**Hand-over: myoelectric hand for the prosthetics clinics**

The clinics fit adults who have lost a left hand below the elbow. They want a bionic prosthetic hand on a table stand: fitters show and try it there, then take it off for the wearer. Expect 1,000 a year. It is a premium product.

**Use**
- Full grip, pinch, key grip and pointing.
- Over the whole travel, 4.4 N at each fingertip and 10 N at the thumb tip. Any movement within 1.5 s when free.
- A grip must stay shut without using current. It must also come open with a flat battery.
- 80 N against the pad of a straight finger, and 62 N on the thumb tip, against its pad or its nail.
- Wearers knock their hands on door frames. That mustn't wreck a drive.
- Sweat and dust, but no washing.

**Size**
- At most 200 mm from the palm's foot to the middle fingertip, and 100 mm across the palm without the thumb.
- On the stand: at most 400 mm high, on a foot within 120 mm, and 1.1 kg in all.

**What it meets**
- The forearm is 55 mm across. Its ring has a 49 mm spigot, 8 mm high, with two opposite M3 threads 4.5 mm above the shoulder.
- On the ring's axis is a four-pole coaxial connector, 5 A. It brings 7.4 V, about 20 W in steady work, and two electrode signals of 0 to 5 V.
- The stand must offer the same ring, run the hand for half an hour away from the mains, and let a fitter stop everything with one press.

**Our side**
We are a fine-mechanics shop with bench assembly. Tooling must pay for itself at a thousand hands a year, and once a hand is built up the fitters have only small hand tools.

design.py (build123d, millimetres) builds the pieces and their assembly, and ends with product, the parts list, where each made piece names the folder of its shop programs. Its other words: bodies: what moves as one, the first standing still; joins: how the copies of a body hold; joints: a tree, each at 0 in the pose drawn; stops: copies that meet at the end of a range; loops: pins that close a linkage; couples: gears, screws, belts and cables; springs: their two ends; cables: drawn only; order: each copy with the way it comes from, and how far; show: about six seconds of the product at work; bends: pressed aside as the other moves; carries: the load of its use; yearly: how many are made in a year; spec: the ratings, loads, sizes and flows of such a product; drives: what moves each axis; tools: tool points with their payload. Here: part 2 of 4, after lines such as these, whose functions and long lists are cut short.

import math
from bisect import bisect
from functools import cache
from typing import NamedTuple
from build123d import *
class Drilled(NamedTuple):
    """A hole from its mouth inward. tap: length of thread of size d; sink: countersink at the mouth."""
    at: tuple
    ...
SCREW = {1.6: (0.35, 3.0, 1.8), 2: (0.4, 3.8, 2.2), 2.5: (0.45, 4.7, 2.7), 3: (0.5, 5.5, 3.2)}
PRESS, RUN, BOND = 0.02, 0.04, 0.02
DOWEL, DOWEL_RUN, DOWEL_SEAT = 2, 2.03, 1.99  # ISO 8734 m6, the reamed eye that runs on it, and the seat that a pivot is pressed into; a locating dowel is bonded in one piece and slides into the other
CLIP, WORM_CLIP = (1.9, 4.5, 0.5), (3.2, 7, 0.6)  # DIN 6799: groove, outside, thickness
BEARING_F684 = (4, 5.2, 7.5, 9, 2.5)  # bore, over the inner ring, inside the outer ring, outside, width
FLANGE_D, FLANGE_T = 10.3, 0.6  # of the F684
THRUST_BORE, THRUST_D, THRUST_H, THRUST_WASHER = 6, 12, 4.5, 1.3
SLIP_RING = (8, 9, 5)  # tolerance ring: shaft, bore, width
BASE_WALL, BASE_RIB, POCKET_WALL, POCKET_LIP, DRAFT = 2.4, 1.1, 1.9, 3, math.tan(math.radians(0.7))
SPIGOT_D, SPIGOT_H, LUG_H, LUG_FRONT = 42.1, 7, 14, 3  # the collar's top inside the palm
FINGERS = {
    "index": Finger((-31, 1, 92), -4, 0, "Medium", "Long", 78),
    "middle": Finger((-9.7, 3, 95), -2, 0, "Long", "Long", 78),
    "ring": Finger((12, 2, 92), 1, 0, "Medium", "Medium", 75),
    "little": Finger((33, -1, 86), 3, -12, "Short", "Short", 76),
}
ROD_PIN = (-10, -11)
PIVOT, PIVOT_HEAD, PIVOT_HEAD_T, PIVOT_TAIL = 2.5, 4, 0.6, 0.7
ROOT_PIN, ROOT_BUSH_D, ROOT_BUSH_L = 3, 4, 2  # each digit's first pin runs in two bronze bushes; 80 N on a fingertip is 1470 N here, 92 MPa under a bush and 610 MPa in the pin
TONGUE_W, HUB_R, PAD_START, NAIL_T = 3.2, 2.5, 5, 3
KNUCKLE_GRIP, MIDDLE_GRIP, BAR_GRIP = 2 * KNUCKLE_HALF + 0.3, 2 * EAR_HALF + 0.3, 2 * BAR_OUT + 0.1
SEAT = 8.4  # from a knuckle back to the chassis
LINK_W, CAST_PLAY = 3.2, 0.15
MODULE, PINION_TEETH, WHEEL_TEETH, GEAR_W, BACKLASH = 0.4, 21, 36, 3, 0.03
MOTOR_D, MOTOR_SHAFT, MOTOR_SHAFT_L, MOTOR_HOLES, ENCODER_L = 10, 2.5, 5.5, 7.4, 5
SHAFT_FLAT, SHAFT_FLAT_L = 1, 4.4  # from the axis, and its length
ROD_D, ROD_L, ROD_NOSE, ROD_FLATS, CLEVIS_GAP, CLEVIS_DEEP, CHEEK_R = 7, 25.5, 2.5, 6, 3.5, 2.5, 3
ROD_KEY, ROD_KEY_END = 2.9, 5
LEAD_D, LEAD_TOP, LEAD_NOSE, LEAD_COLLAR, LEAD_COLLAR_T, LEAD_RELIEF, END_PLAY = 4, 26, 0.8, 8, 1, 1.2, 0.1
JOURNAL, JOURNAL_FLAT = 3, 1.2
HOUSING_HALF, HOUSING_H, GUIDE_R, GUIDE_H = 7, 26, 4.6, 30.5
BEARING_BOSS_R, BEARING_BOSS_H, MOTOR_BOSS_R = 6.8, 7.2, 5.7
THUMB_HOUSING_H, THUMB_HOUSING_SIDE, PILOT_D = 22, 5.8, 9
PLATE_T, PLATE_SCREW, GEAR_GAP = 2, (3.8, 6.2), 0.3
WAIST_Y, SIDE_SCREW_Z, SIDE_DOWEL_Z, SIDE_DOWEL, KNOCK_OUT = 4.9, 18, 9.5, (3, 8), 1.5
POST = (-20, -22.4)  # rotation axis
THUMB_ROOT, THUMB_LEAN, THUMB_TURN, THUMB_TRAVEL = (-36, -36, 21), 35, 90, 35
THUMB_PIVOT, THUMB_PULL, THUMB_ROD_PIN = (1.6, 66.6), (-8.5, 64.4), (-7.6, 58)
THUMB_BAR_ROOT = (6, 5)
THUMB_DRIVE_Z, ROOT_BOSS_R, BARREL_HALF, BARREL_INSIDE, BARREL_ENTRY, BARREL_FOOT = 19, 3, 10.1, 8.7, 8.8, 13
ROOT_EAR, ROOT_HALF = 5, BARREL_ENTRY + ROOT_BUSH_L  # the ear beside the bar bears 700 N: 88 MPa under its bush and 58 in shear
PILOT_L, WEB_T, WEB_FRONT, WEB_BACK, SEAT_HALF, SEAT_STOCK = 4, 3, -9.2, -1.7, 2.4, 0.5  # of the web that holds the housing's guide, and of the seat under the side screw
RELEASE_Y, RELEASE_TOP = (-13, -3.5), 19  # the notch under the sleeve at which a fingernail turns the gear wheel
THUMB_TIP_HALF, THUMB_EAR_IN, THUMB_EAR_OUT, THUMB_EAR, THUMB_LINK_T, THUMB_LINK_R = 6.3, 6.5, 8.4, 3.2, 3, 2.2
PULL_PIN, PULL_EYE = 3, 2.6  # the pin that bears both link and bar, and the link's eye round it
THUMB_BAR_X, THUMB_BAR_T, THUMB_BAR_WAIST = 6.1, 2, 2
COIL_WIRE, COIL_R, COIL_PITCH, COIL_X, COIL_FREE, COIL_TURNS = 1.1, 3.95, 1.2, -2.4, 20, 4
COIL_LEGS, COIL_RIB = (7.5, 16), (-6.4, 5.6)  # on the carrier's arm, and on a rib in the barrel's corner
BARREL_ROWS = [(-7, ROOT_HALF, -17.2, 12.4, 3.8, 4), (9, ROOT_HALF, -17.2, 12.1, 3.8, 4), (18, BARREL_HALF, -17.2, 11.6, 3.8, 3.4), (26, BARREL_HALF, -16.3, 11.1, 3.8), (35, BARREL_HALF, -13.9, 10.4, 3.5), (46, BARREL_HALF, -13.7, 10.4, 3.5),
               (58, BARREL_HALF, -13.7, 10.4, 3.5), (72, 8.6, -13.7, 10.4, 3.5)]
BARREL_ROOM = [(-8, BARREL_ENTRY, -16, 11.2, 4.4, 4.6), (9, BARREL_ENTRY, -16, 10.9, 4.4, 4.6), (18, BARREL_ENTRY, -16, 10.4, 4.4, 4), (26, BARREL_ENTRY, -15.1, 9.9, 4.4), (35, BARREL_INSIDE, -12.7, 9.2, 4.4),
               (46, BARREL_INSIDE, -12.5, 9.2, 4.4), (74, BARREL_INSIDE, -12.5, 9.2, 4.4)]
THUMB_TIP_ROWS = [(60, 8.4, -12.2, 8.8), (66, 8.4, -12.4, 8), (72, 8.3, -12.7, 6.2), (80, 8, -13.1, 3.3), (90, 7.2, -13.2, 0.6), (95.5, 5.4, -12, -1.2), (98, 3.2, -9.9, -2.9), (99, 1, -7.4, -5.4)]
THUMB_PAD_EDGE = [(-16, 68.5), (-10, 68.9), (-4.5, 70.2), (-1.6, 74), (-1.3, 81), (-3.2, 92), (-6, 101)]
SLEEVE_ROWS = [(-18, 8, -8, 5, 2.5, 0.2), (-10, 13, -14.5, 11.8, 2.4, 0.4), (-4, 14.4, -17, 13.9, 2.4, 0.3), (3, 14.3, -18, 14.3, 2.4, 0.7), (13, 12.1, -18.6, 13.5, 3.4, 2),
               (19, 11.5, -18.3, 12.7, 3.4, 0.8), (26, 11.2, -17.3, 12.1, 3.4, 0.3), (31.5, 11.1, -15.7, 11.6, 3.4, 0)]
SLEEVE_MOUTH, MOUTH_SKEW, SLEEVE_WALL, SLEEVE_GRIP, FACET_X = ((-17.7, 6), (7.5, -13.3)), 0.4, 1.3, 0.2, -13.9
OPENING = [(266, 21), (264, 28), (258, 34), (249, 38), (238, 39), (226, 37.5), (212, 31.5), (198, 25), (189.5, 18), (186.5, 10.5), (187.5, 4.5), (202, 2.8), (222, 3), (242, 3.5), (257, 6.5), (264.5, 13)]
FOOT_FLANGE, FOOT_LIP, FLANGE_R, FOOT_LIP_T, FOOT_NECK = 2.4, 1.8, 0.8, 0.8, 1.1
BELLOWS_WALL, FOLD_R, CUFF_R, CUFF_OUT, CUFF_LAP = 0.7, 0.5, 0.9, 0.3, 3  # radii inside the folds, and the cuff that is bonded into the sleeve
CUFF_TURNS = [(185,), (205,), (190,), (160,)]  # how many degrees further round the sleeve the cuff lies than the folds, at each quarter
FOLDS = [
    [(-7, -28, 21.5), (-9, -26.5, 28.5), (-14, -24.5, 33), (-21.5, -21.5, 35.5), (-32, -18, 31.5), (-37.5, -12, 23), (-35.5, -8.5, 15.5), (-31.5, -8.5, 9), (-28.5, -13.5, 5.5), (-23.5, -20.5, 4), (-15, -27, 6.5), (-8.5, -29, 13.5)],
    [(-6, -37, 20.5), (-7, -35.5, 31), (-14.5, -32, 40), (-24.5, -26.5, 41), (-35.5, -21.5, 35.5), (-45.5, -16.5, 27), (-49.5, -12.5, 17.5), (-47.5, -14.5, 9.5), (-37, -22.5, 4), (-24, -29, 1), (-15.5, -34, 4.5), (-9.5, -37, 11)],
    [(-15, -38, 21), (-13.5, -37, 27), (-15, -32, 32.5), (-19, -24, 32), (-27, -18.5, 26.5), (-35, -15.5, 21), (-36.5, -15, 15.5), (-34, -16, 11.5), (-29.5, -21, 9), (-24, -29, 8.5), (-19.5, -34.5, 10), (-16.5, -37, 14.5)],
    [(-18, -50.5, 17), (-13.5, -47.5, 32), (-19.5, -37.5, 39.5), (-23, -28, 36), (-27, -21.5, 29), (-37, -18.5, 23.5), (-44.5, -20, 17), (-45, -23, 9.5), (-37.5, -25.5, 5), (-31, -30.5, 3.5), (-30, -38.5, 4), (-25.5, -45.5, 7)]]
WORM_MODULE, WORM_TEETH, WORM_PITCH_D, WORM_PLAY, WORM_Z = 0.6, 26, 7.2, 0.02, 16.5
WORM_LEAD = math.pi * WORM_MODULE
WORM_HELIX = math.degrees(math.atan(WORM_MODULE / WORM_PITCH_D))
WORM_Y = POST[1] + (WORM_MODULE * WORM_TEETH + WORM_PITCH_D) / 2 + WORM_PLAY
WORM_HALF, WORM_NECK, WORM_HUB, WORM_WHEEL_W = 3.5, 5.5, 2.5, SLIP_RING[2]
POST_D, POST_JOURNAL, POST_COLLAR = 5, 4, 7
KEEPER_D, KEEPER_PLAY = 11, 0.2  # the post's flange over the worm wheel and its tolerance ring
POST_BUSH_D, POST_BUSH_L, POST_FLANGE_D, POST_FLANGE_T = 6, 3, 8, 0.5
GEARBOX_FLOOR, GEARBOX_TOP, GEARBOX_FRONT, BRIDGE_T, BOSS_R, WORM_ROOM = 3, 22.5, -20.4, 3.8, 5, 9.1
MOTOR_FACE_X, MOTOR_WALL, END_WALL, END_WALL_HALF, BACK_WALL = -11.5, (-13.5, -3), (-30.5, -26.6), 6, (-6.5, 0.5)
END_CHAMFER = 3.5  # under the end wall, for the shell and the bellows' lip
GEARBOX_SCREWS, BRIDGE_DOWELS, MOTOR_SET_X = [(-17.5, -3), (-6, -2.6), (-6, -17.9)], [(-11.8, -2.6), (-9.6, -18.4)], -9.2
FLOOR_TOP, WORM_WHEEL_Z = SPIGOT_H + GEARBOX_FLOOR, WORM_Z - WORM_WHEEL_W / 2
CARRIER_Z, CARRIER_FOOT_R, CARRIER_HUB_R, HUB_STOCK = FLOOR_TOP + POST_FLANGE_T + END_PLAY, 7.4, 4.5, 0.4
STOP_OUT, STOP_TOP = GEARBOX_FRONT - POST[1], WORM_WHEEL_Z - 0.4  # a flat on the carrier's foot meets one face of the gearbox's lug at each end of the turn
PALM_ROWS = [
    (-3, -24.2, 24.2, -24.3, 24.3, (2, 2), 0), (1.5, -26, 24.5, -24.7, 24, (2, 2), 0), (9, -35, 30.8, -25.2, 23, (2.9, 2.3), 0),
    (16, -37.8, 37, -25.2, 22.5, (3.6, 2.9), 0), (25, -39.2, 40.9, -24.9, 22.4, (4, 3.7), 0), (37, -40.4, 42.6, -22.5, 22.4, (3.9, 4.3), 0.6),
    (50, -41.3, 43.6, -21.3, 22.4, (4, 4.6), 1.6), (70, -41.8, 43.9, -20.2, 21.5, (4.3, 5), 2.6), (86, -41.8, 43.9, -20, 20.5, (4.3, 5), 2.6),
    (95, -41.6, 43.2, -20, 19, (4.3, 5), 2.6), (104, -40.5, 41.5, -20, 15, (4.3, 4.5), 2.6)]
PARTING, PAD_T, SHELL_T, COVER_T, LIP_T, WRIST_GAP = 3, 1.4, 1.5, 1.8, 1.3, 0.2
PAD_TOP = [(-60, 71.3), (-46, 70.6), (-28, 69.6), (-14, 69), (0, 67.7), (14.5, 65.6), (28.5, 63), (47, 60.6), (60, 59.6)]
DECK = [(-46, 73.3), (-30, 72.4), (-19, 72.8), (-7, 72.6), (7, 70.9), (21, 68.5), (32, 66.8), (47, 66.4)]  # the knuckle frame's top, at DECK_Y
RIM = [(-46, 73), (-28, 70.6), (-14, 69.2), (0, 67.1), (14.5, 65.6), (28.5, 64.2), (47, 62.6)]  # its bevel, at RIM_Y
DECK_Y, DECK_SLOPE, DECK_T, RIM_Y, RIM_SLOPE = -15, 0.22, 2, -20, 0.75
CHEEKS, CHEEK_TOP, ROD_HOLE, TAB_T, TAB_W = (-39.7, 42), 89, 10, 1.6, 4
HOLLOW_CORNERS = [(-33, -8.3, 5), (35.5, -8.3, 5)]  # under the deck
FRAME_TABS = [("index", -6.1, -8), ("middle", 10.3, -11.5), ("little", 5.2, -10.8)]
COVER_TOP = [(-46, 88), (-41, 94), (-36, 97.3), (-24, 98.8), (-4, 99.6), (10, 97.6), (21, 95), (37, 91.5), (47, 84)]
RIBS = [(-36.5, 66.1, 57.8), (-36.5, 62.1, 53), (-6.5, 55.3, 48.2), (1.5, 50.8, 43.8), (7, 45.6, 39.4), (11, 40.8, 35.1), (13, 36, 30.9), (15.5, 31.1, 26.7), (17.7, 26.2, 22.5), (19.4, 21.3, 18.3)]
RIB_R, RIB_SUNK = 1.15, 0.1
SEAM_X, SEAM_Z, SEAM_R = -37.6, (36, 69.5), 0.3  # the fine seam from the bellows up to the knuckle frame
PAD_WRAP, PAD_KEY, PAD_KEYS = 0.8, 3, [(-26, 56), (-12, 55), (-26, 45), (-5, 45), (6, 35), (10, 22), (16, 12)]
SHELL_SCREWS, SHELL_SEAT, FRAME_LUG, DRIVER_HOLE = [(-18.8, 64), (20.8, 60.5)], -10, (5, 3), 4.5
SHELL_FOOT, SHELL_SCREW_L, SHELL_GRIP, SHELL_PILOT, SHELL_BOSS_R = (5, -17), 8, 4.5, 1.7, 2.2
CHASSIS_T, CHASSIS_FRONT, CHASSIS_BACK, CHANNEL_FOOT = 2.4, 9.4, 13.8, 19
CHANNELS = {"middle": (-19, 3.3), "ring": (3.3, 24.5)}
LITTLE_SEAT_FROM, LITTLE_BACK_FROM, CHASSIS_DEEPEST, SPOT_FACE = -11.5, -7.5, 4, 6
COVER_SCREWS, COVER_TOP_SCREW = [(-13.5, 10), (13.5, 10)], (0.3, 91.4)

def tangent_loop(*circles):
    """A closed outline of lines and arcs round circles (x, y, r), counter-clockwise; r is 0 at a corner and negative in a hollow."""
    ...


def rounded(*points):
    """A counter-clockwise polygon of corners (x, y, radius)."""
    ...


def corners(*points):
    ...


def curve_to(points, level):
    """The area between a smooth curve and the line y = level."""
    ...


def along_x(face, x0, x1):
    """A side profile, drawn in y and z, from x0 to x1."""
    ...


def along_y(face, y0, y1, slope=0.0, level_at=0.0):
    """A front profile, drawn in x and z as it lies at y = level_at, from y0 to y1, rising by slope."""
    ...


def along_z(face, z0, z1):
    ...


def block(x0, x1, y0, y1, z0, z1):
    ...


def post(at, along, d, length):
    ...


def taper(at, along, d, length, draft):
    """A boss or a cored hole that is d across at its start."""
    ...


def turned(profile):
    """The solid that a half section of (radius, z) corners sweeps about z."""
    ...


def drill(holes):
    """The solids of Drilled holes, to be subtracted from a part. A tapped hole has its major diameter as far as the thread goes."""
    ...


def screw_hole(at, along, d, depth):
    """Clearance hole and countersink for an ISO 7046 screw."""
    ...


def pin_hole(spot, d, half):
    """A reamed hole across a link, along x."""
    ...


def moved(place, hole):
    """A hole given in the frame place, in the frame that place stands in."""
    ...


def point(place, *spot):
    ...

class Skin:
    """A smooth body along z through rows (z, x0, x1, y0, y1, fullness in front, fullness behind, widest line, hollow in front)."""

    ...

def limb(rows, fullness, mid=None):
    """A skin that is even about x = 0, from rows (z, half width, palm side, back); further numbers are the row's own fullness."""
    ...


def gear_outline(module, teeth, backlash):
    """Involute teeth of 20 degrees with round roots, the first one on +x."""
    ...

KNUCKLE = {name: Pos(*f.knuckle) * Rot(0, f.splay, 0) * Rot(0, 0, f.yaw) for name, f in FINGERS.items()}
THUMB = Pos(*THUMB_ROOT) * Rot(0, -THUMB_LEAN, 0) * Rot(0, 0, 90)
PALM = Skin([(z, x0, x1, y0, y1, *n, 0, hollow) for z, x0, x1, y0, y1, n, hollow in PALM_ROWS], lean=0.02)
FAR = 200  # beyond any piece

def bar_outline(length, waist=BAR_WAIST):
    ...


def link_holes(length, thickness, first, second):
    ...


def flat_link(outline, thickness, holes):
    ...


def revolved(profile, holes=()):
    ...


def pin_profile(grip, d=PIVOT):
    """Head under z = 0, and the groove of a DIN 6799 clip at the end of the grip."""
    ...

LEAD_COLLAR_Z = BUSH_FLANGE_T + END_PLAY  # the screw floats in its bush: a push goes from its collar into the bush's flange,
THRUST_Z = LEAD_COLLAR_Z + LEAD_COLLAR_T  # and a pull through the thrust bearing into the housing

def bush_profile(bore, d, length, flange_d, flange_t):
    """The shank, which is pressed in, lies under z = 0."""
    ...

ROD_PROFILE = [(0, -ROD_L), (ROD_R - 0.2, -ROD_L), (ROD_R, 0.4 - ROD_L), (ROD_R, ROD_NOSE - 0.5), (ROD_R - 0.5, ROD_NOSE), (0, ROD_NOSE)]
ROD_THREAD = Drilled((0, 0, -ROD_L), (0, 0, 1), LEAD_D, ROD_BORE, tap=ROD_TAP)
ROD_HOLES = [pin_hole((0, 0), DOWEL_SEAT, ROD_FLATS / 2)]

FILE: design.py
def make_push_rod():
    half = ROD_D / 2
    with BuildPart() as rod:
        add(turned(ROD_PROFILE))
        add(along_x(rounded((-half, -ROD_L - 1, 0), (half, -ROD_L - 1, 0), (half, ROD_NOSE, CHEEK_R), (-half, ROD_NOSE, CHEEK_R)), -5, 5), mode=Mode.INTERSECT)
        add([block(-CLEVIS_GAP / 2, CLEVIS_GAP / 2, -5, 5, -CLEVIS_DEEP, 5), block(ROD_FLATS / 2, 5, -5, 5, -CLEVIS_DEEP, 5)], mode=Mode.SUBTRACT)
        add(block(-5, -ROD_KEY, -5, 5, ROD_KEY_END - ROD_L, 5), mode=Mode.SUBTRACT)
        add(list(drill([ROD_THREAD, *ROD_HOLES])), mode=Mode.SUBTRACT)
    return rod.part


GEAR_TOP = -PLATE_T - GEAR_GAP
LEAD_FOOT, JOURNAL_R = THRUST_Z + THRUST_H - 1, (JOURNAL - RUN) / 2
LEAD_PROFILE = [(0, GEAR_TOP - GEAR_W), (JOURNAL_R - 0.3, GEAR_TOP - GEAR_W), (JOURNAL_R, GEAR_TOP - GEAR_W + 0.5), (JOURNAL_R, LEAD_COLLAR_Z),
                (LEAD_COLLAR / 2, LEAD_COLLAR_Z), (LEAD_COLLAR / 2, THRUST_Z), (THRUST_BORE / 2, THRUST_Z), (THRUST_BORE / 2, LEAD_FOOT - 0.5), (THRUST_BORE / 2 - 0.5, LEAD_FOOT), (1.5, LEAD_FOOT), (1.5, LEAD_FOOT + LEAD_RELIEF),
                (LEAD_D / 2, LEAD_FOOT + LEAD_RELIEF), (LEAD_D / 2, LEAD_TOP - 0.5), (LEAD_D / 2 - 0.5, LEAD_TOP), (LEAD_D / 2 - 0.5, LEAD_TOP + LEAD_NOSE), (0, LEAD_TOP + LEAD_NOSE)]


def make_lead_screw():
    with BuildPart() as screw:
        add(turned(LEAD_PROFILE))
        add(block(-5, 5, JOURNAL_FLAT, 5, GEAR_TOP - GEAR_W, GEAR_TOP), mode=Mode.SUBTRACT)
    return screw.part


# Flats carry the torque. Medium retaining compound keeps the gears on, and lets go when warmed, so that a motor can be changed
PINION_BORE, PINION_FLAT, WHEEL_FLAT = MOTOR_SHAFT + RUN, SHAFT_FLAT + RUN / 2, JOURNAL_FLAT + RUN / 2


def spur_gear(teeth, bore, flat):
    with BuildPart() as gear:
        extrude(gear_outline(MODULE, teeth, BACKLASH), amount=GEAR_W, dir=(0, 0, 1))
        with BuildSketch():
            Circle(bore / 2)
            split(bisect_by=Plane.YZ.offset(flat), keep=Keep.BOTTOM)
        extrude(amount=GEAR_W, mode=Mode.SUBTRACT)
    return gear.part


def make_gear_wheel():
    return spur_gear(WHEEL_TEETH, JOURNAL, WHEEL_FLAT)


def make_pinion():
    return spur_gear(PINION_TEETH, PINION_BORE, PINION_FLAT)


# ---- Thumb

@cache
def barrel_skin():
    return limb(BARREL_ROWS, (3, 3)).solid(sections=18, points=24)


@cache
def barrel_outside():
    (y, z), foot, (y0, y1) = THUMB_PIVOT, BARREL_FOOT, RELEASE_Y
    ledge = corners((-4, 58.3), (14, 61), (14, 80), (-4, 80))  # above it the ears are flat, for the pin's head and clip
    side = tangent_loop((0, 0, ROOT_EAR), (8, foot - 5, -5), (14, foot, 0), (14, 61.2, 0), (7, 62.8, -2), (y, z, THUMB_EAR), (-3.6, 60.4, -2.4), (-18, 55, 0), (-18, foot, 0), (-9.5, foot - 5, -5))
    release = rounded((y0, foot - 5, 0), (y1 - 1, foot - 5, 0), (y1, RELEASE_TOP, 2), (y0, RELEASE_TOP, 2))
    with BuildPart() as barrel:
        add(barrel_skin())
        add(along_x(side, -12, 12), mode=Mode.INTERSECT)
        add([along_x(ledge, -12, -THUMB_EAR_OUT), along_x(ledge, THUMB_EAR_OUT, 12), along_x(release, -12, -THUMB_EAR_IN)], mode=Mode.SUBTRACT)
    return barrel.part


SEAT_Y, SHOULDER_Z = THUMB_ROD_PIN[0] + WAIST_Y, THUMB_DRIVE_Z + GUIDE_H
WEB_Z = SHOULDER_Z - PILOT_L
PILOT_SEAT = Drilled((0, THUMB_ROD_PIN[0], WEB_Z), (0, 0, 1), PILOT_D, PILOT_L, reamed=True)
ROD_WAY = PILOT_SEAT._replace(d=ROD_D + 0.3, depth=PILOT_L + WEB_T, reamed=False)


def web_block(z0, z1):
    """The web leaves the motor and the bar their room."""
    side, rib = THUMB_HOUSING_SIDE - 0.2, SEAT_Y + SEAT_HALF
    return along_z(corners((-12, -20), (12, -20), (12, WEB_FRONT), (side, WEB_FRONT), (side, WEB_BACK), (1 - side, WEB_BACK), (-side - 0.4, rib), (-12, rib)), z0, z1)


@cache
def barrel_bore():
    """The inside, less the rib for the housing's seat, the spring's rib and the pads of the tip's ears."""
    with BuildPart() as bore:
        add(limb(BARREL_ROOM, (3.6, 3.6)).solid(sections=20, points=32))
        add(block(-BARREL_ENTRY - 0.05, BARREL_ENTRY + 0.05, -6, 6, -9, BARREL_FOOT - 3))
        add([block(-12, x, SEAT_Y - SEAT_HALF, SEAT_Y + SEAT_HALF, THUMB_DRIVE_Z + 3, top) for x, top in ((SEAT_STOCK - BEARING_BOSS_R, SHOULDER_Z), (-THUMB_EAR_IN, 80))], mode=Mode.SUBTRACT)
        add(block(-12, COIL_RIB[0], COIL_RIB[1], 12, BARREL_FOOT - 1, 80), mode=Mode.SUBTRACT)
        add([block(x0, x1, WEB_BACK, 12, 58.5, 80) for x0, x1 in ((-12, -THUMB_EAR_IN), (THUMB_EAR_IN, 12))], mode=Mode.SUBTRACT)
    return bore.part


def barrel_room():
    """The room for the drive, with the cored hole in the web and its lead-in."""
    r, top = ROD_D / 2 - 0.5, PILOT_L + WEB_T
    with BuildPart() as room:
        add(barrel_bore())
        add(web_block(WEB_Z, 90), mode=Mode.SUBTRACT)
        add(Pos(PILOT_SEAT.at) * turned([(0, 0), (PILOT_D / 2 + 0.3, 0), (r, PILOT_D / 2 + 0.3 - r), (r, top), (0, top)]))
    return room.part


def barrel_mouth():
    """The room above the web."""
    with BuildPart() as mouth:
        add(barrel_bore())
        add(web_block(SHOULDER_Z + WEB_T, 90), mode=Mode.INTERSECT)
    return mouth.part


SIDE_SCREW_SEAT, SEAT_TOP = 9.85, THUMB_DRIVE_Z + THUMB_HOUSING_H + 0.3
SIDE_SCREW = screw_hole((-SIDE_SCREW_SEAT, SEAT_Y, THUMB_DRIVE_Z + SIDE_SCREW_Z), (1, 0, 0), 2, SIDE_SCREW_SEAT - THUMB_EAR_IN)
SIDE_DOWEL_HOLE = Drilled((-BARREL_HALF, SEAT_Y, THUMB_DRIVE_Z + SIDE_DOWEL_Z), (1, 0, 0), SIDE_DOWEL[0] + BOND, BARREL_HALF - THUMB_EAR_IN, reamed=True)
BARREL_HOLES = [pin_hole((0, 0), ROOT_BUSH_D, ROOT_HALF + 0.3), pin_hole(THUMB_PIVOT, PIVOT, THUMB_EAR_OUT), SIDE_SCREW, SIDE_DOWEL_HOLE,
                Drilled((BARREL_HALF + 0.3, *SIDE_DOWEL_HOLE.at[1:]), (-1, 0, 0), KNOCK_OUT + 0.5, 2)]  # a punch drives the dowel out from here


def make_thumb_barrel():
    with BuildPart() as barrel:
        add(barrel_outside())
        add(barrel_room(), mode=Mode.SUBTRACT)
        add(barrel_mouth(), mode=Mode.SUBTRACT)
        add(block(-BEARING_BOSS_R, 0, SEAT_Y - SEAT_HALF - 1, SEAT_Y + SEAT_HALF + 1, THUMB_DRIVE_Z, SEAT_TOP), mode=Mode.SUBTRACT)  # the seat is milled in the set-up that bores the web
        add(list(drill([PILOT_SEAT, ROD_WAY, *BARREL_HOLES])), mode=Mode.SUBTRACT)
    return barrel.part


@cache
def thumb_tip_skin():
    return limb(THUMB_TIP_ROWS, (2.7, 2.7)).solid(sections=18, points=24)


def thumb_pad_side():
    edge = Edge.make_spline([Vector(p) for p in THUMB_PAD_EDGE])
    side = Face(Wire([edge, *Wire.make_polygon([THUMB_PAD_EDGE[-1], (THUMB_PAD_EDGE[0][0], THUMB_PAD_EDGE[-1][1]), THUMB_PAD_EDGE[0]], close=False).edges()]))
    return along_x(side, -12, 12)


def thumb_rib():
    return along_x(tangent_loop((0, 68, 0), (-0.6, 80, 0), (-2.2, 92, 0), (-6, 90, 1.5), (-7.5, 68, 0)), -TONGUE_W / 2, TONGUE_W / 2)


THUMB_PULL_FRONT = THUMB_BAR_X + THUMB_BAR_T + 0.1 - MIDDLE_GRIP
THUMB_TIP_HOLES = [pin_hole(THUMB_PIVOT, PIVOT, THUMB_TIP_HALF), pin_hole(THUMB_PULL, PULL_PIN, THUMB_TIP_HALF)]


@cache
def thumb_tip_reliefs():
    """What is taken from the tip's root: its lower edge, the recesses for the ears and the pin's head, and the room for the bar."""
    (y, z), (py, pz) = THUMB_PIVOT, THUMB_PULL
    under = tangent_loop((-16, 55, 0), (14, 55, 0), (14, z - 1.5, 0), (y + 2, z - 1.4, -2.6), (y - 5, z - 6.6, 2.3), (py, pz, -2.8), (-16, pz + 3, 0))
    ear = tangent_loop((y, z, THUMB_EAR + 0.4), (y - 3.9, z - 1, 0), (-7, z - 1, 0), (-7, 55, 0), (14, 55, 0), (14, z - 1, 0))
    eye = tangent_loop((py, pz, 3.2), (-16, pz + 2.5, 0), (-16, 55, 0), (0, 55, 0))
    return [along_x(under, -12, 12), along_x(ear, -12, -THUMB_TIP_HALF), along_x(ear, THUMB_TIP_HALF, 12), along_x(eye, -12, THUMB_PULL_FRONT + 0.1), along_x(eye, THUMB_BAR_X - 0.1, 12)]


def thumb_tip_fork():
    return block(-THUMB_LINK_T / 2 - CAST_PLAY, THUMB_LINK_T / 2 + CAST_PLAY, -30, THUMB_PULL[0] + 3.6, THUMB_PULL[1] - 3.5, THUMB_PULL[1] + PULL_EYE + 0.4)


@cache
def thumb_tip_casting():
    with BuildPart() as tip:
        add(thumb_tip_skin())
        add(thumb_pad_side(), mode=Mode.SUBTRACT)
        add(thumb_rib())
        for relief in (*thumb_tip_reliefs(), thumb_tip_fork()):
            add(relief, mode=Mode.SUBTRACT)
    return tip.part


def make_thumb_tip():
    with BuildPart() as tip:
        add(thumb_tip_casting())
        add(list(drill(THUMB_TIP_HOLES)), mode=Mode.SUBTRACT)
    return tip.part


def make_thumb_pad():
    with BuildPart() as pad:
        add(thumb_tip_skin())
        add(thumb_pad_side(), mode=Mode.INTERSECT)
        add(thumb_rib(), mode=Mode.SUBTRACT)
    return pad.part


THUMB_BAR_L, THUMB_LINK_L = math.dist(THUMB_BAR_ROOT, THUMB_PULL), math.dist(THUMB_ROD_PIN, THUMB_PULL)
THUMB_BAR_HOLES = link_holes(THUMB_BAR_L, THUMB_BAR_T, PIVOT, PULL_PIN)
THUMB_LINK_HOLES = link_holes(THUMB_LINK_L, THUMB_LINK_T, DOWEL_RUN, PULL_PIN)
THUMB_GRIP, ROOT_GRIP = 2 * THUMB_EAR_OUT + 0.1, 2 * ROOT_HALF + 0.2


def make_thumb_pin():
    return revolved(pin_profile(THUMB_GRIP))


def make_pull_pin():
    return revolved(pin_profile(MIDDLE_GRIP, PULL_PIN))


def make_root_pin():
    return revolved(pin_profile(ROOT_GRIP, ROOT_PIN))


def thumb_link_outline():
    return tangent_loop((0, 0, THUMB_LINK_R), (THUMB_LINK_L, 0, PULL_EYE))


def make_thumb_bar():
    return flat_link(bar_outline(THUMB_BAR_L, THUMB_BAR_WAIST), THUMB_BAR_T, THUMB_BAR_HOLES)


def make_thumb_link():
    return flat_link(thumb_link_outline(), THUMB_LINK_T, THUMB_LINK_HOLES)


MOUTH = Plane((0, *SLEEVE_MOUTH[0]), z_dir=Vector(1, 0, MOUTH_SKEW).cross(Vector(0, *SLEEVE_MOUTH[1]) - Vector(0, *SLEEVE_MOUTH[0])))  # its z points into the sleeve


def beyond_mouth():
    return MOUTH * block(-FAR, FAR, -FAR, FAR, -FAR, 0)


@cache
def sleeve_outside():
    with BuildPart() as sleeve:
        add(Skin([(z, -half - swell, half, y0, y1, n, n, (y0 + y1) / 2, 0) for z, half, y0, y1, n, swell in SLEEVE_ROWS]).solid(sections=16, points=32))
        add([beyond_mouth(), block(-FAR, FACET_X, -FAR, FAR, -FAR, FAR)], mode=Mode.SUBTRACT)
    return sleeve.part


# The sleeve's inside is loose round the root, and a little tight on the barrel
SLEEVE_ROOM = limb([*((z + SLEEVE_WALL * (z == SLEEVE_ROWS[0][0]), half - SLEEVE_WALL, y0 + SLEEVE_WALL, y1 - SLEEVE_WALL, n + 0.15, n + 0.15) for z, half, y0, y1, n, _ in SLEEVE_ROWS[:5]),
                    *((z, half - grip, y0 + grip, y1 - grip, *own) for (z, half, y0, y1, *own), grip in zip(BARREL_ROWS[2:5], (0, SLEEVE_GRIP, SLEEVE_GRIP)))], (3, 3))


@cache
def sleeve_room():
    return SLEEVE_ROOM.solid(sections=18, points=32)


def make_thumb_sleeve():
    with BuildPart() as sleeve:
        add(sleeve_outside())
        add(sleeve_room(), mode=Mode.SUBTRACT)
    return sleeve.part


def leg_lean(length, rise):
    """In degrees: how far a spring's leg leans outward from the coil so that its tip lies rise further from the coil's middle."""
    return math.degrees(math.asin((COIL_R + rise) / math.hypot(length, COIL_R)) - math.atan(COIL_R / length))


# The spring is built about z and wound left-handed; its first leg lies on the carrier's arm
COIL_START = THUMB_LEAN - 90 + leg_lean(COIL_LEGS[0], THUMB_ROOT[2] - WORM_WHEEL_Z - COIL_WIRE / 2 - COIL_R)
COIL_ANGLE = 360 * COIL_TURNS - COIL_START - leg_lean(COIL_LEGS[1], COIL_RIB[1] - COIL_WIRE / 2 - COIL_R)


def coil_path():
    coil = Edge.make_helix(COIL_PITCH, COIL_PITCH * COIL_ANGLE / 360, COIL_R, lefthand=True)
    first, last = (Vector((coil % end).X, (coil % end).Y).normalized() * leg for end, leg in enumerate(COIL_LEGS))
    return Wire([Edge.make_line(coil @ 0 - first, coil @ 0), coil, Edge.make_line(coil @ 1, coil @ 1 + last)])


def make_thumb_spring():
    first, coil, last = coil_path().order_edges()
    with BuildPart() as spring:
        with BuildSketch(Plane(coil @ 0, z_dir=first % 0)):
            Circle(COIL_WIRE / 2)
        sweep(path=coil, is_frenet=True)
        add([post(leg @ 0, leg % 0, COIL_WIRE, leg.length) for leg in (first, last)])
    return spring.part


BAR_ROOT_AT = point(THUMB, 0, *THUMB_BAR_ROOT)
BAR_LUG_BACK = THUMB_ROOT[1] + THUMB_BAR_X - 0.1
BAR_LUG_FRONT = BAR_LUG_BACK + THUMB_BAR_T + 0.3 - BAR_GRIP
CARRIER_HALF, HUB_TOP = BARREL_ENTRY - 0.1, WORM_WHEEL_Z + WORM_WHEEL_W

CARRIER_BORE = Drilled((*POST, HUB_TOP), (0, 0, -1), POST_D, HUB_TOP - CARRIER_Z, sink=POST_D + 0.6, reamed=True)
CARRIER_HOLES = [Drilled((THUMB_ROOT[0], THUMB_ROOT[1] - CARRIER_HALF, THUMB_ROOT[2]), (0, 1, 0), ROOT_PIN, 2 * CARRIER_HALF, reamed=True),
                 Drilled((BAR_ROOT_AT[0], BAR_LUG_FRONT, BAR_ROOT_AT[2]), (0, 1, 0), PIVOT, BAR_LUG_BACK - BAR_LUG_FRONT, reamed=True)]


def carrier_casting(stock=0.0):
    """stock is left on the hub, for the mill."""
    (x, y, z), (bx, _, bz), r = THUMB_ROOT, BAR_ROOT_AT, ROOT_BOSS_R
    with BuildPart() as carrier:
        add(along_z(tangent_loop((*POST, CARRIER_FOOT_R), (x + 2.5, y + 3.6, 2.2), (x + 5.5, y - 0.6, 2.4)), CARRIER_Z, WORM_WHEEL_Z))
        add(block(POST[0] + STOP_OUT - 0.02, FAR, -FAR, FAR, -FAR, FAR), mode=Mode.SUBTRACT)
        add([post((*POST, CARRIER_Z), (0, 0, 1), 2 * CARRIER_HUB_R, WORM_WHEEL_Z - CARRIER_Z), post((*POST, WORM_WHEEL_Z), (0, 0, 1), SLIP_RING[0] + 2 * stock, WORM_WHEEL_W + stock)])
        add(post((x, y - CARRIER_HALF, z), (0, 1, 0), 2 * r, 2 * CARRIER_HALF))
        add(along_y(tangent_loop((x - r + 0.2, CARRIER_Z, 0), (x + r + 3, CARRIER_Z, 0), (x, z, r - 0.2)), y + COIL_X + 0.7 * COIL_WIRE, BAR_LUG_BACK - 0.1))
        add(along_y(tangent_loop((x - r + 0.4, WORM_WHEEL_Z, 0), (x, WORM_WHEEL_Z, 0), (x, z, r - 0.5), (bx, bz, 2.5)), BAR_LUG_FRONT, BAR_LUG_BACK))
    return carrier.part


def make_thumb_carrier():
    with BuildPart() as carrier:
        add(carrier_casting())
        add(list(drill([CARRIER_BORE, *CARRIER_HOLES])), mode=Mode.SUBTRACT)
    return carrier.part


# The post's collar stops on the carrier's hub, and its flange keeps wheel and ring on the hub while they slip; carrier and post have END_PLAY each to the flange of their bush
POST_BUSH = bush_profile(POST_JOURNAL, POST_BUSH_D, POST_BUSH_L, POST_FLANGE_D, POST_FLANGE_T)
POST_R, POST_SEAT_R = (POST_JOURNAL - RUN) / 2, (POST_D + PRESS) / 2
POST_FOOT, POST_HEAD, POST_TOP = SPIGOT_H + 0.2, GEARBOX_TOP - POST_FLANGE_T - END_PLAY, GEARBOX_TOP + POST_BUSH_L + 0.3
POST_PROFILE = [(0, POST_FOOT), (POST_R - 0.3, POST_FOOT), (POST_R, POST_FOOT + 0.3), (POST_R, CARRIER_Z + 0.1), (POST_SEAT_R - 0.3, CARRIER_Z + 0.1), (POST_SEAT_R, CARRIER_Z + 0.9), (POST_SEAT_R, HUB_TOP),
                (POST_COLLAR / 2, HUB_TOP), (POST_COLLAR / 2, HUB_TOP + KEEPER_PLAY), (KEEPER_D / 2, HUB_TOP + KEEPER_PLAY), (KEEPER_D / 2, POST_HEAD),
                (POST_R, POST_HEAD), (POST_R, POST_TOP - 0.3), (POST_R - 0.3, POST_TOP), (0, POST_TOP)]


def make_thumb_post():
    return revolved(POST_PROFILE)


def make_post_bush():
    return revolved(POST_BUSH)


WORM_TWIST = math.degrees(WORM_WHEEL_W * math.tan(math.radians(WORM_HELIX)) / (WORM_MODULE * WORM_TEETH / 2))


def make_worm_wheel():
    """It sits on a tolerance ring, which slips at 1.2 N m: above the motor's 0.86, and at 150 MPa in a tooth."""
    with BuildPart() as wheel:
        add(Solid.extrude_linear_with_rotation(Rot(0, 0, -WORM_TWIST / 2) * gear_outline(WORM_MODULE, WORM_TEETH, BACKLASH), (0, 0, 0), (0, 0, WORM_WHEEL_W), WORM_TWIST))
        Hole(SLIP_RING[1] / 2)
    return wheel.part


# The worm's own z runs from the motor to its bearings, and is 0 at the wheel
WORM_R, WORM_ROOT_R, WORM_JOURNAL_R = WORM_PITCH_D / 2 + WORM_MODULE, WORM_PITCH_D / 2 - 1.2 * WORM_MODULE, BEARING_F684[0] / 2
WORM_START, WORM_SHOULDER = POST[0] - MOTOR_FACE_X + 0.4, POST[0] - END_WALL[1] - FLANGE_T
WORM_CLIP_Z = POST[0] - END_WALL[0] + FLANGE_T  # two bearings between shoulder and clip take the thrust both ways, and spare the motor
WORM_CLIP_END = WORM_CLIP_Z + WORM_CLIP[2] + 0.05
WORM_END, WORM_TURNS = WORM_CLIP_END + 1.2, 5
WORM_BORE = Drilled((0, 0, WORM_START), (0, 0, 1), MOTOR_SHAFT + RUN / 2, MOTOR_SHAFT_L + 0.2, reamed=True)
WORM_SET_HOLE = Drilled((0, -WORM_R, WORM_START + WORM_HUB / 2), (0, 1, 0), 1.6, 3.3, tap=3.3)
WORM_PROFILE = [(0, WORM_START), (WORM_R, WORM_START), (WORM_R, WORM_START + WORM_HUB), (WORM_NECK / 2, WORM_START + WORM_HUB), (WORM_NECK / 2, -WORM_HALF), (WORM_R, -WORM_HALF), (WORM_R, WORM_HALF), (WORM_NECK / 2, WORM_HALF),
                (WORM_NECK / 2, WORM_SHOULDER), (WORM_JOURNAL_R, WORM_SHOULDER), (WORM_JOURNAL_R, WORM_CLIP_Z), (WORM_CLIP[0] / 2, WORM_CLIP_Z), (WORM_CLIP[0] / 2, WORM_CLIP_END),
                (WORM_JOURNAL_R, WORM_CLIP_END), (WORM_JOURNAL_R, WORM_END - 0.3), (WORM_JOURNAL_R - 0.3, WORM_END), (0, WORM_END)]
WORM_GAP_ROOT = WORM_LEAD / 2 + 0.01 - 2 * (WORM_PITCH_D / 2 - WORM_ROOT_R) * math.tan(math.radians(20))


def make_worm():
    out = WORM_R + 0.2
    low, high = WORM_GAP_ROOT / 2, WORM_GAP_ROOT / 2 + (out - WORM_ROOT_R) * math.tan(math.radians(20))
    gap = Plane.XZ * corners((WORM_ROOT_R, -low), (out, -high), (out, high), (WORM_ROOT_R, low))
    groove = Solid.sweep(gap, Wire([Edge.make_helix(WORM_LEAD, WORM_LEAD, WORM_ROOT_R)]), is_frenet=True)
    with BuildPart() as worm:
        add(turned(WORM_PROFILE))
        for turn in range(WORM_TURNS):
            add(Pos(0, 0, (turn - WORM_TURNS / 2) * WORM_LEAD) * groove, mode=Mode.SUBTRACT)
        add(list(drill([WORM_BORE, WORM_SET_HOLE])), mode=Mode.SUBTRACT)
    return worm.part


def post_seat(z, way, depth):
    return Drilled((*POST, z), (0, 0, way), POST_BUSH_D, depth, sink=POST_BUSH_D + 0.6, reamed=True)


GEARBOX_SEAT, DOWEL_IN = post_seat(FLOOR_TOP, -1, GEARBOX_FLOOR), 3
GEARBOX_HOLES = [Drilled((x, y, GEARBOX_TOP), (0, 0, -1), SCREW[2.5][2], GEARBOX_TOP - SPIGOT_H) for x, y in GEARBOX_SCREWS]
GEARBOX_DOWELS = [Drilled((x, y, GEARBOX_TOP), (0, 0, -1), DOWEL + BOND, DOWEL_IN + 0.2, reamed=True) for x, y in BRIDGE_DOWELS]
GEARBOX_END_HOLES = [Drilled((MOTOR_WALL[1], WORM_Y, WORM_Z), (-1, 0, 0), WORM_ROOM, MOTOR_WALL[1] - MOTOR_WALL[0] + 5),
                     Drilled((MOTOR_WALL[1], WORM_Y, WORM_Z), (-1, 0, 0), MOTOR_D + RUN, MOTOR_WALL[1] - MOTOR_FACE_X, reamed=True),
                     Drilled((END_WALL[1], WORM_Y, WORM_Z), (-1, 0, 0), BEARING_F684[3] - PRESS / 2, END_WALL[1] - END_WALL[0], reamed=True)]  # the seat is N7
MOTOR_SET_HOLE = Drilled((MOTOR_SET_X, GEARBOX_FRONT, WORM_Z), (0, 1, 0), 2, 5, tap=5)


def gearbox_outlines():
    """Of the floor, of the motor's walls with the stop lug, of these walls above the lug, and of the wall that holds the worm's bearings."""
    (x0, x1), (e0, e1), (y0, y1), (px, py), front = MOTOR_WALL, END_WALL, BACK_WALL, POST, GEARBOX_FRONT
    near, far, lug, hub = WORM_Y - END_WALL_HALF, WORM_Y + END_WALL_HALF, px + STOP_OUT, CARRIER_HUB_R + 0.3
    back = [(x1 - 1, front + 1, 1), (x1 - 1, y1 - 1, 1), (px, y1 - 1, 1)]
    inside = [(px, y0 + 1, 1), (x0 - 2.2, y0 - 2.2, -2.2)]
    floor = tangent_loop((px, py, BOSS_R), (px + BOSS_R + 2.5, front - 2.2, -2.2), *back, (-23.5, y0 + 3.9, -2.2), (e0 + 1, far - 1, 1), (e0 + 1, near + 1, 1))
    lugged = tangent_loop((px + hub, front, 0), *back, *inside, (x0 - 2.2, py + CARRIER_FOOT_R + 2.2, -2.2), (lug, py + CARRIER_FOOT_R, 0), (lug, py + hub, 0))
    walls = tangent_loop((x0 + 2.5, front, 0), *back, *inside, (x0, front + 4.5, 0))
    end = tangent_loop((e0 + 1, near + 1, 1), (e1 - 1, near + 1, 1), (e1 - 0.5, far - 0.5, 0.5), (e0 + 1, far - 1, 1))
    return floor, lugged, walls, end


def make_thumb_gearbox():
    with BuildPart() as gearbox:
        add([along_z(outline, SPIGOT_H, top) for outline, top in zip(gearbox_outlines(), (FLOOR_TOP, STOP_TOP, GEARBOX_TOP, GEARBOX_TOP))])
        add(Pos(END_WALL[0], 0, SPIGOT_H) * along_y(corners((-1, -1), (END_CHAMFER + 1, -1), (-1, END_CHAMFER + 1)), -30, 0), mode=Mode.SUBTRACT)
        add(list(drill([GEARBOX_SEAT, *GEARBOX_HOLES, *GEARBOX_DOWELS, *GEARBOX_END_HOLES, MOTOR_SET_HOLE])), mode=Mode.SUBTRACT)
    return gearbox.part


BRIDGE_TOP = GEARBOX_TOP + BRIDGE_T
BRIDGE_SEAT = post_seat(GEARBOX_TOP, 1, BRIDGE_T)
BRIDGE_SCREWS = [screw_hole((x, y, BRIDGE_TOP), (0, 0, -1), 2.5, BRIDGE_T) for x, y in GEARBOX_SCREWS]
BRIDGE_HOLES = [Drilled((x, y, GEARBOX_TOP), (0, 0, 1), DOWEL + BOND, BRIDGE_T, sink=DOWEL + 0.6, reamed=True) for x, y in BRIDGE_DOWELS]  # two dowels line its bush up with the gearbox's


def bridge_outline():
    left, right, front = GEARBOX_SCREWS
    return tangent_loop((*POST, BOSS_R - 0.3), (POST[0] + BOSS_R + 4, GEARBOX_FRONT - 4.6, -4.2), (*front, 3), (*right, 3), (*left, 3))


def make_thumb_bridge():
    with BuildPart() as bridge:
        add(along_z(bridge_outline(), GEARBOX_TOP, BRIDGE_TOP))
        add(list(drill([BRIDGE_SEAT, *BRIDGE_SCREWS, *BRIDGE_HOLES])), mode=Mode.SUBTRACT)
    return bridge.part


# ---- Palm

@cache
def palm_body(wall):
    """The palm's outside, or the surface that lies wall under it."""
    return PALM.solid(wall, sections=22, points=48)


def above_pad(lift=0.0):
    return along_y(curve_to([(x, z + lift) for x, z in PAD_TOP], 130), -40, 40)


def deck(down=0.0):
    """All that lies above the knuckle frame's top face, lowered by down."""
    return along_y(curve_to([(x, z - down) for x, z in DECK], 130), -30, 20, DECK_SLOPE, DECK_Y)


def bead(spots, r, inward):
    """A round bead through these spots, running out at both ends; inward gives the way into the pad from the bead's own."""
    path = Edge.make_spline(spots)
    count = round(path.length / 1.6)
    rings = []
    for k in range(count + 1):
        here = r * {0: 0.3, 1: 0.9}.get(min(k, count - k), 1)
        at, way = path.position_at(k / count), path.tangent_at(k / count)
        rings.append(Wire.make_circle(here, Plane(at + inward(way) * (r - here) * 0.6, x_dir=inward(way), z_dir=way)))
    return Solid.make_loft(rings)


def rib(x, z0, z1):
    """Along the palm and over its edge."""
    first, last = PALM.turn_at(x, z0), 2 * math.pi - 0.09
    x_end = PALM.spot(PALM.run_at(z1), last).X

    def spot(turn):
        share = (PALM.spot(PALM.run_at((z0 + z1) / 2), turn).X - x) / (x_end - x)
        return PALM.inside(PALM.run_at(z0 + (z1 - z0) * share * (0.6 + 0.4 * share)), turn, RIB_SUNK)

    return bead([spot(first + (last - first) * k / 24) for k in range(25)], RIB_R, lambda way: Vector(0, 0, 1).cross(way).normalized())


def pad_seam():
    heights = [SEAM_Z[0] + (SEAM_Z[1] - SEAM_Z[0]) * k / 8 for k in range(9)]
    return bead([PALM.inside(PALM.run_at(z), PALM.turn_at(SEAM_X, z), RIB_SUNK / 2) for z in heights], SEAM_R, lambda way: way.cross(Vector(1, -1, 0)).normalized())


@cache
def pad_outside():
    with BuildPart() as pad:
        add(palm_body(0))
        add(block(-FAR, FAR, -FAR, PARTING, WRIST_GAP, FAR), mode=Mode.INTERSECT)
        add(above_pad(), mode=Mode.SUBTRACT)
        add([*(rib(*spec) for spec in RIBS), pad_seam()], clean=False)
    return pad.part


def around(rows, angle):
    """The row at this angle, on a smooth closed curve through an even number of evenly spaced rows."""
    count = len(rows)
    offsets = [angle - 2 * math.pi * k / count for k in range(count)]
    weights = [(1 + 2 * sum(math.cos(wave * off) for wave in range(1, count // 2)) + math.cos(count // 2 * off)) / count for off in offsets]
    return [sum(weight * value for weight, value in zip(weights, column)) for column in zip(*rows)]


STATIONS = [2 * math.pi * k / 48 for k in range(48)]
OPENING_ROWS = [(PALM.run_at(z), math.radians(turn)) for turn, z in OPENING]


def closed_curve(spots):
    return Wire([Edge.make_spline(spots, periodic=True, parameters=list(range(len(spots) + 1)))])


def opening_ring(out, wall):
    """Spots round the thumb's opening, which lie out beyond its rim and wall under the palm's surface."""
    spots = []
    for angle in STATIONS:
        s, turn = around(OPENING_ROWS, angle)
        here = PALM.spot(s, turn)
        up, aside = (PALM.spot(s + 0.01, turn) - here) * 100, (PALM.spot(s, turn + 0.001) - here) * 1000
        normal = aside.cross(up)
        away = (PALM.spot(*around(OPENING_ROWS, angle + 0.001)) - here).cross(normal).normalized() * (out / normal.dot(normal))
        spots.append(PALM.inside(s + aside.cross(away).dot(normal), turn + away.cross(up).dot(normal), wall))
    return spots


@cache
def thumb_opening():
    """It passes square through pad and shell, and is closed far outside and in the palm's hollow."""
    rings = [closed_curve(opening_ring(0, wall)) for wall in (-2, PAD_T + SHELL_T + 1)]
    return Solid.make_loft([Vertex(-60, -60, 10), *rings, Vertex(-15, -5, 22)], ruled=True)


def cuff_ring(depth, wall):
    """Spots round the sleeve's inside, which lie so deep in its mouth and wall off its face."""
    spots = []
    for angle in STATIONS:
        turn, low, high = angle + math.radians(*around(CUFF_TURNS, angle)), 0.0, SLEEVE_ROOM.rows[-1][0]
        for _ in range(24):
            s = (low + high) / 2
            low, high = (s, high) if (SLEEVE_ROOM.spot(s, turn) - MOUTH.origin).dot(MOUTH.z_dir) < depth else (low, s)
        spots.append(Vector(point(THUMB, *SLEEVE_ROOM.inside(low, turn, wall))))
    return spots


def belt_touch(spots, toward, step):
    """At each station of a ring: its tangent, and the way to where a belt touches it that runs by toward to a ring whose radius is less by step."""
    for before, after, run in zip(spots[-1:] + spots[:-1], spots[1:] + spots[:1], toward):
        tangent = (after - before).normalized()
        across = run - tangent * run.dot(tangent)
        lean = step / across.length
        yield tangent, tangent.cross(across.normalized()) * math.sqrt(1 - lean ** 2) + across.normalized() * lean


def belt(*rings):
    """The faces that run round rings (spots, r) at every station, as tangent_loop runs round circles; r is 0 at both ends."""
    runs = [[b - a for a, b in zip(first, second)] for (first, _), (second, _) in zip(rings, rings[1:])]
    folds = []
    for k, (spots, r) in enumerate(rings):
        if not r:
            folds.append([closed_curve(spots)])
            continue
        arcs = []
        for spot, (tangent, start), (_, end) in zip(spots, belt_touch(spots, runs[k - 1], rings[k - 1][1] - r), belt_touch(spots, runs[k], r - rings[k + 1][1])):
            axis = Axis((0, 0, 0), tangent * -math.copysign(1, r))
            wrap = (math.degrees(math.atan2(start.cross(end).dot(axis.direction), start.dot(end))) + 90) % 360 - 90
            arcs.append([spot + start.rotate(axis, wrap * share / 4) * r for share in range(5)])
        folds.append([closed_curve(list(spots)) for spots in zip(*arcs)])
    return [*(Face.make_surface_from_curves(a[-1].edge(), b[0].edge()) for a, b in zip(folds, folds[1:])), *(Shell.make_loft(fold).face() for fold in folds if len(fold) > 1)]


@cache
def bellows_sides():
    """The outside, from the lip round the groove and over the folds to the cuff's end, and the inside on the way back."""
    shell, folds = PAD_T + SHELL_T, [[Vector(around(rows, angle)) for angle in STATIONS] for rows in FOLDS] + [cuff_ring(-CUFF_OUT, -CUFF_R)]
    radii = [-FOLD_R, FOLD_R + BELLOWS_WALL] * (len(FOLDS) // 2) + [-CUFF_R]
    groove = [(opening_ring(out, wall), 0) for out, wall in ((-FOOT_NECK, shell + FOOT_LIP_T), (FOOT_LIP, shell + FOOT_LIP_T), (FOOT_LIP, shell), (0, shell), (0, 0))]
    flange = [(opening_ring(FOOT_FLANGE, -FLANGE_R), FLANGE_R), (opening_ring(-FOOT_NECK, -FOOT_NECK), 0)]
    end = (cuff_ring(CUFF_LAP, BELLOWS_WALL), 0)
    return (belt(*groove, *flange, *zip(folds, radii), (cuff_ring(CUFF_LAP, 0), 0), end),
            belt(end, *((spots, BELLOWS_WALL - r) for spots, r in zip(folds[::-1], radii[::-1])), (opening_ring(-FOOT_NECK, 0.2), 0), groove[0]))


def make_bellows():
    outside, inside = bellows_sides()
    with BuildPart() as bellows:
        add(Solid(Shell(outside + inside)).fix(), clean=False)
    return bellows.part


def palm_front(x, z, wall):
    return PALM.level(PALM.run_at(z), PALM.turn_at(x, z), wall).Y


SHELL_EDGE, PAD_DEEPEST = PARTING - LIP_T, PAD_T + SHELL_T - 0.2
FOOT_PILOT = Drilled((*SHELL_FOOT, SPIGOT_H), (0, 0, 1), SHELL_PILOT, SHELL_GRIP)


def shell_cuts():
    """The shell's top and bottom edges, each leaning a little for draft."""
    low = WRIST_GAP + PAD_WRAP
    return [along_y(curve_to([(x, z - PAD_WRAP) for x, z in PAD_TOP], 130), -40, 40, 0.017, SHELL_EDGE), along_y(corners((-60, -20), (60, -20), (60, low), (-60, low)), -40, 40, -0.017, SHELL_EDGE)]


def pad_keys():
    """Holes in the shell that widen inward, and that the pad fills."""
    return [taper((x, palm_front(x, z, PAD_T) - 2, z), (0, 1, 0), PAD_KEY - 0.8, 6, 0.2) for x, z in PAD_KEYS]


def shell_bosses():
    """Two for the screws from behind, and a ledge that lies on the collar."""
    (x, y), r = SHELL_FOOT, SHELL_BOSS_R
    wall, top = palm_front(x, SPIGOT_H, PAD_T + SHELL_T / 2), SPIGOT_H + SHELL_GRIP
    with BuildPart(mode=Mode.PRIVATE) as ledge:
        add(along_z(tangent_loop((x - r - 0.1, wall, 0), (x + r + 0.1, wall + 0.3, 0), (x, y, r)), SPIGOT_H, top + 1))
        add(along_y(corners((x - 5, top), (x + 5, top), (x + 5, top + 2), (x - 5, top + 2)), -30, 0, -DRAFT, y), mode=Mode.SUBTRACT)
    return [*(taper((x, SHELL_SEAT, z), (0, -1, 0), 2 * r, SHELL_SEAT - palm_front(x, z, PAD_T + SHELL_T / 2), 2 * DRAFT) for x, z in SHELL_SCREWS), ledge.part.solid()]


def shell_pilots():
    return [taper((x, SHELL_SEAT + 1, z), (0, -1, 0), SHELL_PILOT + 0.1, SHELL_SCREW_L - FRAME_LUG[1] + 1.7, -DRAFT) for x, z in SHELL_SCREWS]


def make_palm_shell():
    """Polycarbonate, which bears the heat at which the self-bonding silicone of the pad cures."""
    with BuildPart() as shell:
        add(palm_body(PAD_T))
        add(block(-FAR, FAR, SHELL_EDGE, FAR, -FAR, FAR), mode=Mode.SUBTRACT)
        add(palm_body(PAD_T + SHELL_T), mode=Mode.SUBTRACT)
        add(shell_bosses())
        for cut in (*shell_cuts(), thumb_opening(), *pad_keys(), *shell_pilots(), *drill([FOOT_PILOT])):
            add(cut, mode=Mode.SUBTRACT)
    return shell.part


@cache
def pad_room():
    """The room for the shell; round its edges and in its keys the pad reaches nearly to its inner face."""
    with BuildPart() as room:
        add(palm_body(PAD_T))
        for cut in (block(-FAR, FAR, SHELL_EDGE, FAR, -FAR, FAR), *shell_cuts(), *pad_keys()):
            add(cut, mode=Mode.SUBTRACT)
        add(palm_body(PAD_DEEPEST))
    return room.part


def make_palm_pad():
    with BuildPart() as pad:
        add(pad_outside(), clean=False)
        add(pad_room(), mode=Mode.SUBTRACT, clean=False)
        add(thumb_opening(), mode=Mode.SUBTRACT, clean=False)
    return pad.part


def seat_y(name):
    return FINGERS[name].knuckle[1] + SEAT


COVER_SEAT = 3  # from the chassis to the top of a cover screw's head
COVER_HOLES = [screw_hole((x, CHASSIS_BACK + COVER_SEAT, z), (0, -1, 0), 2, COVER_SEAT) for x, z in COVER_SCREWS]
COVER_PILOT = Drilled((COVER_TOP_SCREW[0], seat_y("middle") + CHASSIS_T, COVER_TOP_SCREW[1]), (0, 1, 0), 1.6, 4.6)


def cover_cuts():
    """The cover's top edge, its bottom edge, and the wells and holes of its screws."""
    r, head = COVER_HOLES[0].d / 2, COVER_HOLES[0].sink / 2
    well = turned([(0, -10), (head + 0.25, -10), (head, 0), (r, head - r), (r, COVER_SEAT + 1), (0, COVER_SEAT + 1)])
    return [along_y(curve_to(COVER_TOP, 130), -5, 40, -0.03, 13), along_y(corners((-60, -20), (60, -20), (60, WRIST_GAP), (-60, WRIST_GAP)), -5, 40, 0.017, PARTING),
            *(Plane(hole.at, z_dir=hole.along) * well for hole in COVER_HOLES)]


def cover_reliefs():
    """From the inside: the shoulders over the frame's cheeks, and the top screw's pilot."""
    return [along_x(corners((PARTING - 2, CHEEK_TOP - 2.6), (PARTING + 14, CHEEK_TOP + 18.2), (PARTING - 2, CHEEK_TOP + 18.2)), -60, 60), *drill([COVER_PILOT])]


def cover_bosses():
    spots = [(x, CHASSIS_BACK, z, 3.3) for x, z in COVER_SCREWS] + [(*COVER_PILOT.at, 2.2)]
    return [Solid.make_cone(r, r + 0.3, PALM_ROWS[0][4] - y, Plane((x, y, z), z_dir=(0, 1, 0))) for x, y, z, r in spots]


def make_back_cover():
    with BuildPart() as hollow:
        add(palm_body(COVER_T))
        add(cover_bosses(), mode=Mode.SUBTRACT)
    with BuildPart() as cover:
        add(palm_body(0))
        add(block(-FAR, FAR, -FAR, PARTING, -FAR, FAR), mode=Mode.SUBTRACT)
        add(hollow.part, mode=Mode.SUBTRACT)
        for cut in (*cover_cuts(), *cover_reliefs()):
            add(cut, mode=Mode.SUBTRACT)
    return cover.part


def chassis_channels(play=0.0):
    """The faces on which the middle, ring and little finger sit, as the room in front of them."""
    rooms = [block(x0 + play * (name == "middle"), x1 - play * (name == "middle"), -30, seat_y(name) - play, CHANNEL_FOOT, 120) for name, (x0, x1) in CHANNELS.items()]
    return rooms + [block(-60, CHANNELS["ring"][1], -30, CHASSIS_FRONT - play, -10, 120), KNUCKLE["little"] * block(LITTLE_SEAT_FROM, 30, -40, SEAT - play, -100, 40)]


TAB_HOLES = [moved(KNUCKLE[name], screw_hole((x, SEAT - TAB_T, z), (0, 1, 0), 1.6, TAB_T)) for name, x, z in FRAME_TABS]
LUG_HOLES = [Drilled((x, SHELL_SEAT + FRAME_LUG[1], z), (0, -1, 0), SCREW[2][2], FRAME_LUG[1]) for x, z in SHELL_SCREWS]


def frame_hollow():
    """The room under the deck, for the tops of the motors."""
    with BuildPart() as hollow:
        add(along_z(tangent_loop(*HOLLOW_CORNERS, (41, 20, 0), (-38, 20, 0)), 40, 100))
        add(deck(DECK_T), mode=Mode.SUBTRACT)
    return hollow.part


def rod_holes():
    return [post((*point(place, 0, ROD_PIN[0], -18)[:2], 50), (0, 0, 1), ROD_HOLE, 40) for place in KNUCKLE.values()]


@cache
def frame_casting():
    with BuildPart() as behind:  # the deck runs on under the back cover as far as the chassis
        add(chassis_channels(0.15))
        add(block(-38.6, 41.4, PARTING - 1, 20, 55, 100), mode=Mode.INTERSECT)
        add(deck(), mode=Mode.SUBTRACT)
        add(deck(DECK_T), mode=Mode.INTERSECT)
    with BuildPart() as recess:
        add(deck())
        add(along_y(curve_to(RIM, 131), -31, -5, RIM_SLOPE, RIM_Y))
        add(along_z(corners((CHEEKS[0], 21), (CHEEKS[0], -9), (-47, -15), (-47, -32), (48, -32), (48, -15), (CHEEKS[1], -9), (CHEEKS[1], 21)), 50, 140), mode=Mode.INTERSECT)
    with BuildPart() as frame:
        add(palm_body(0))
        add(along_x(corners((-30, 50), (PARTING, 50), (PARTING, CHEEK_TOP), (-1, CHEEK_TOP - 3), (-13, 74), (-30, 74)), -60, 60), mode=Mode.INTERSECT)
        add(above_pad(), mode=Mode.INTERSECT)
        add([recess.part, frame_hollow()], mode=Mode.SUBTRACT)
        add(behind.part)
        for name, x, z in FRAME_TABS:
            with BuildPart(mode=Mode.PRIVATE) as tab:
                add(KNUCKLE[name] * along_y(tangent_loop((x + 12 * math.tan(math.radians(FINGERS[name].splay)), z - 12, TAB_W / 2), (x, z, TAB_W / 2)), SEAT - TAB_T, SEAT))
                add(deck(DECK_T - 0.3), mode=Mode.INTERSECT)
            add(tab.part)
        for x, z in SHELL_SCREWS:
            add(along_y(tangent_loop((x, z, FRAME_LUG[0] / 2), (x, z + 10, FRAME_LUG[0] / 2)), SHELL_SEAT, SHELL_SEAT + FRAME_LUG[1]) - deck(DECK_T / 2))
        add(rod_holes(), mode=Mode.SUBTRACT)
    return frame.part


def make_knuckle_frame():
    with BuildPart() as frame:
        add(frame_casting())
        add(list(drill(TAB_HOLES + LUG_HOLES)), mode=Mode.SUBTRACT)
    return frame.part


def through_tap(at, along, d, depth):
    return Drilled(tuple(at), tuple(along), d, depth, tap=depth)
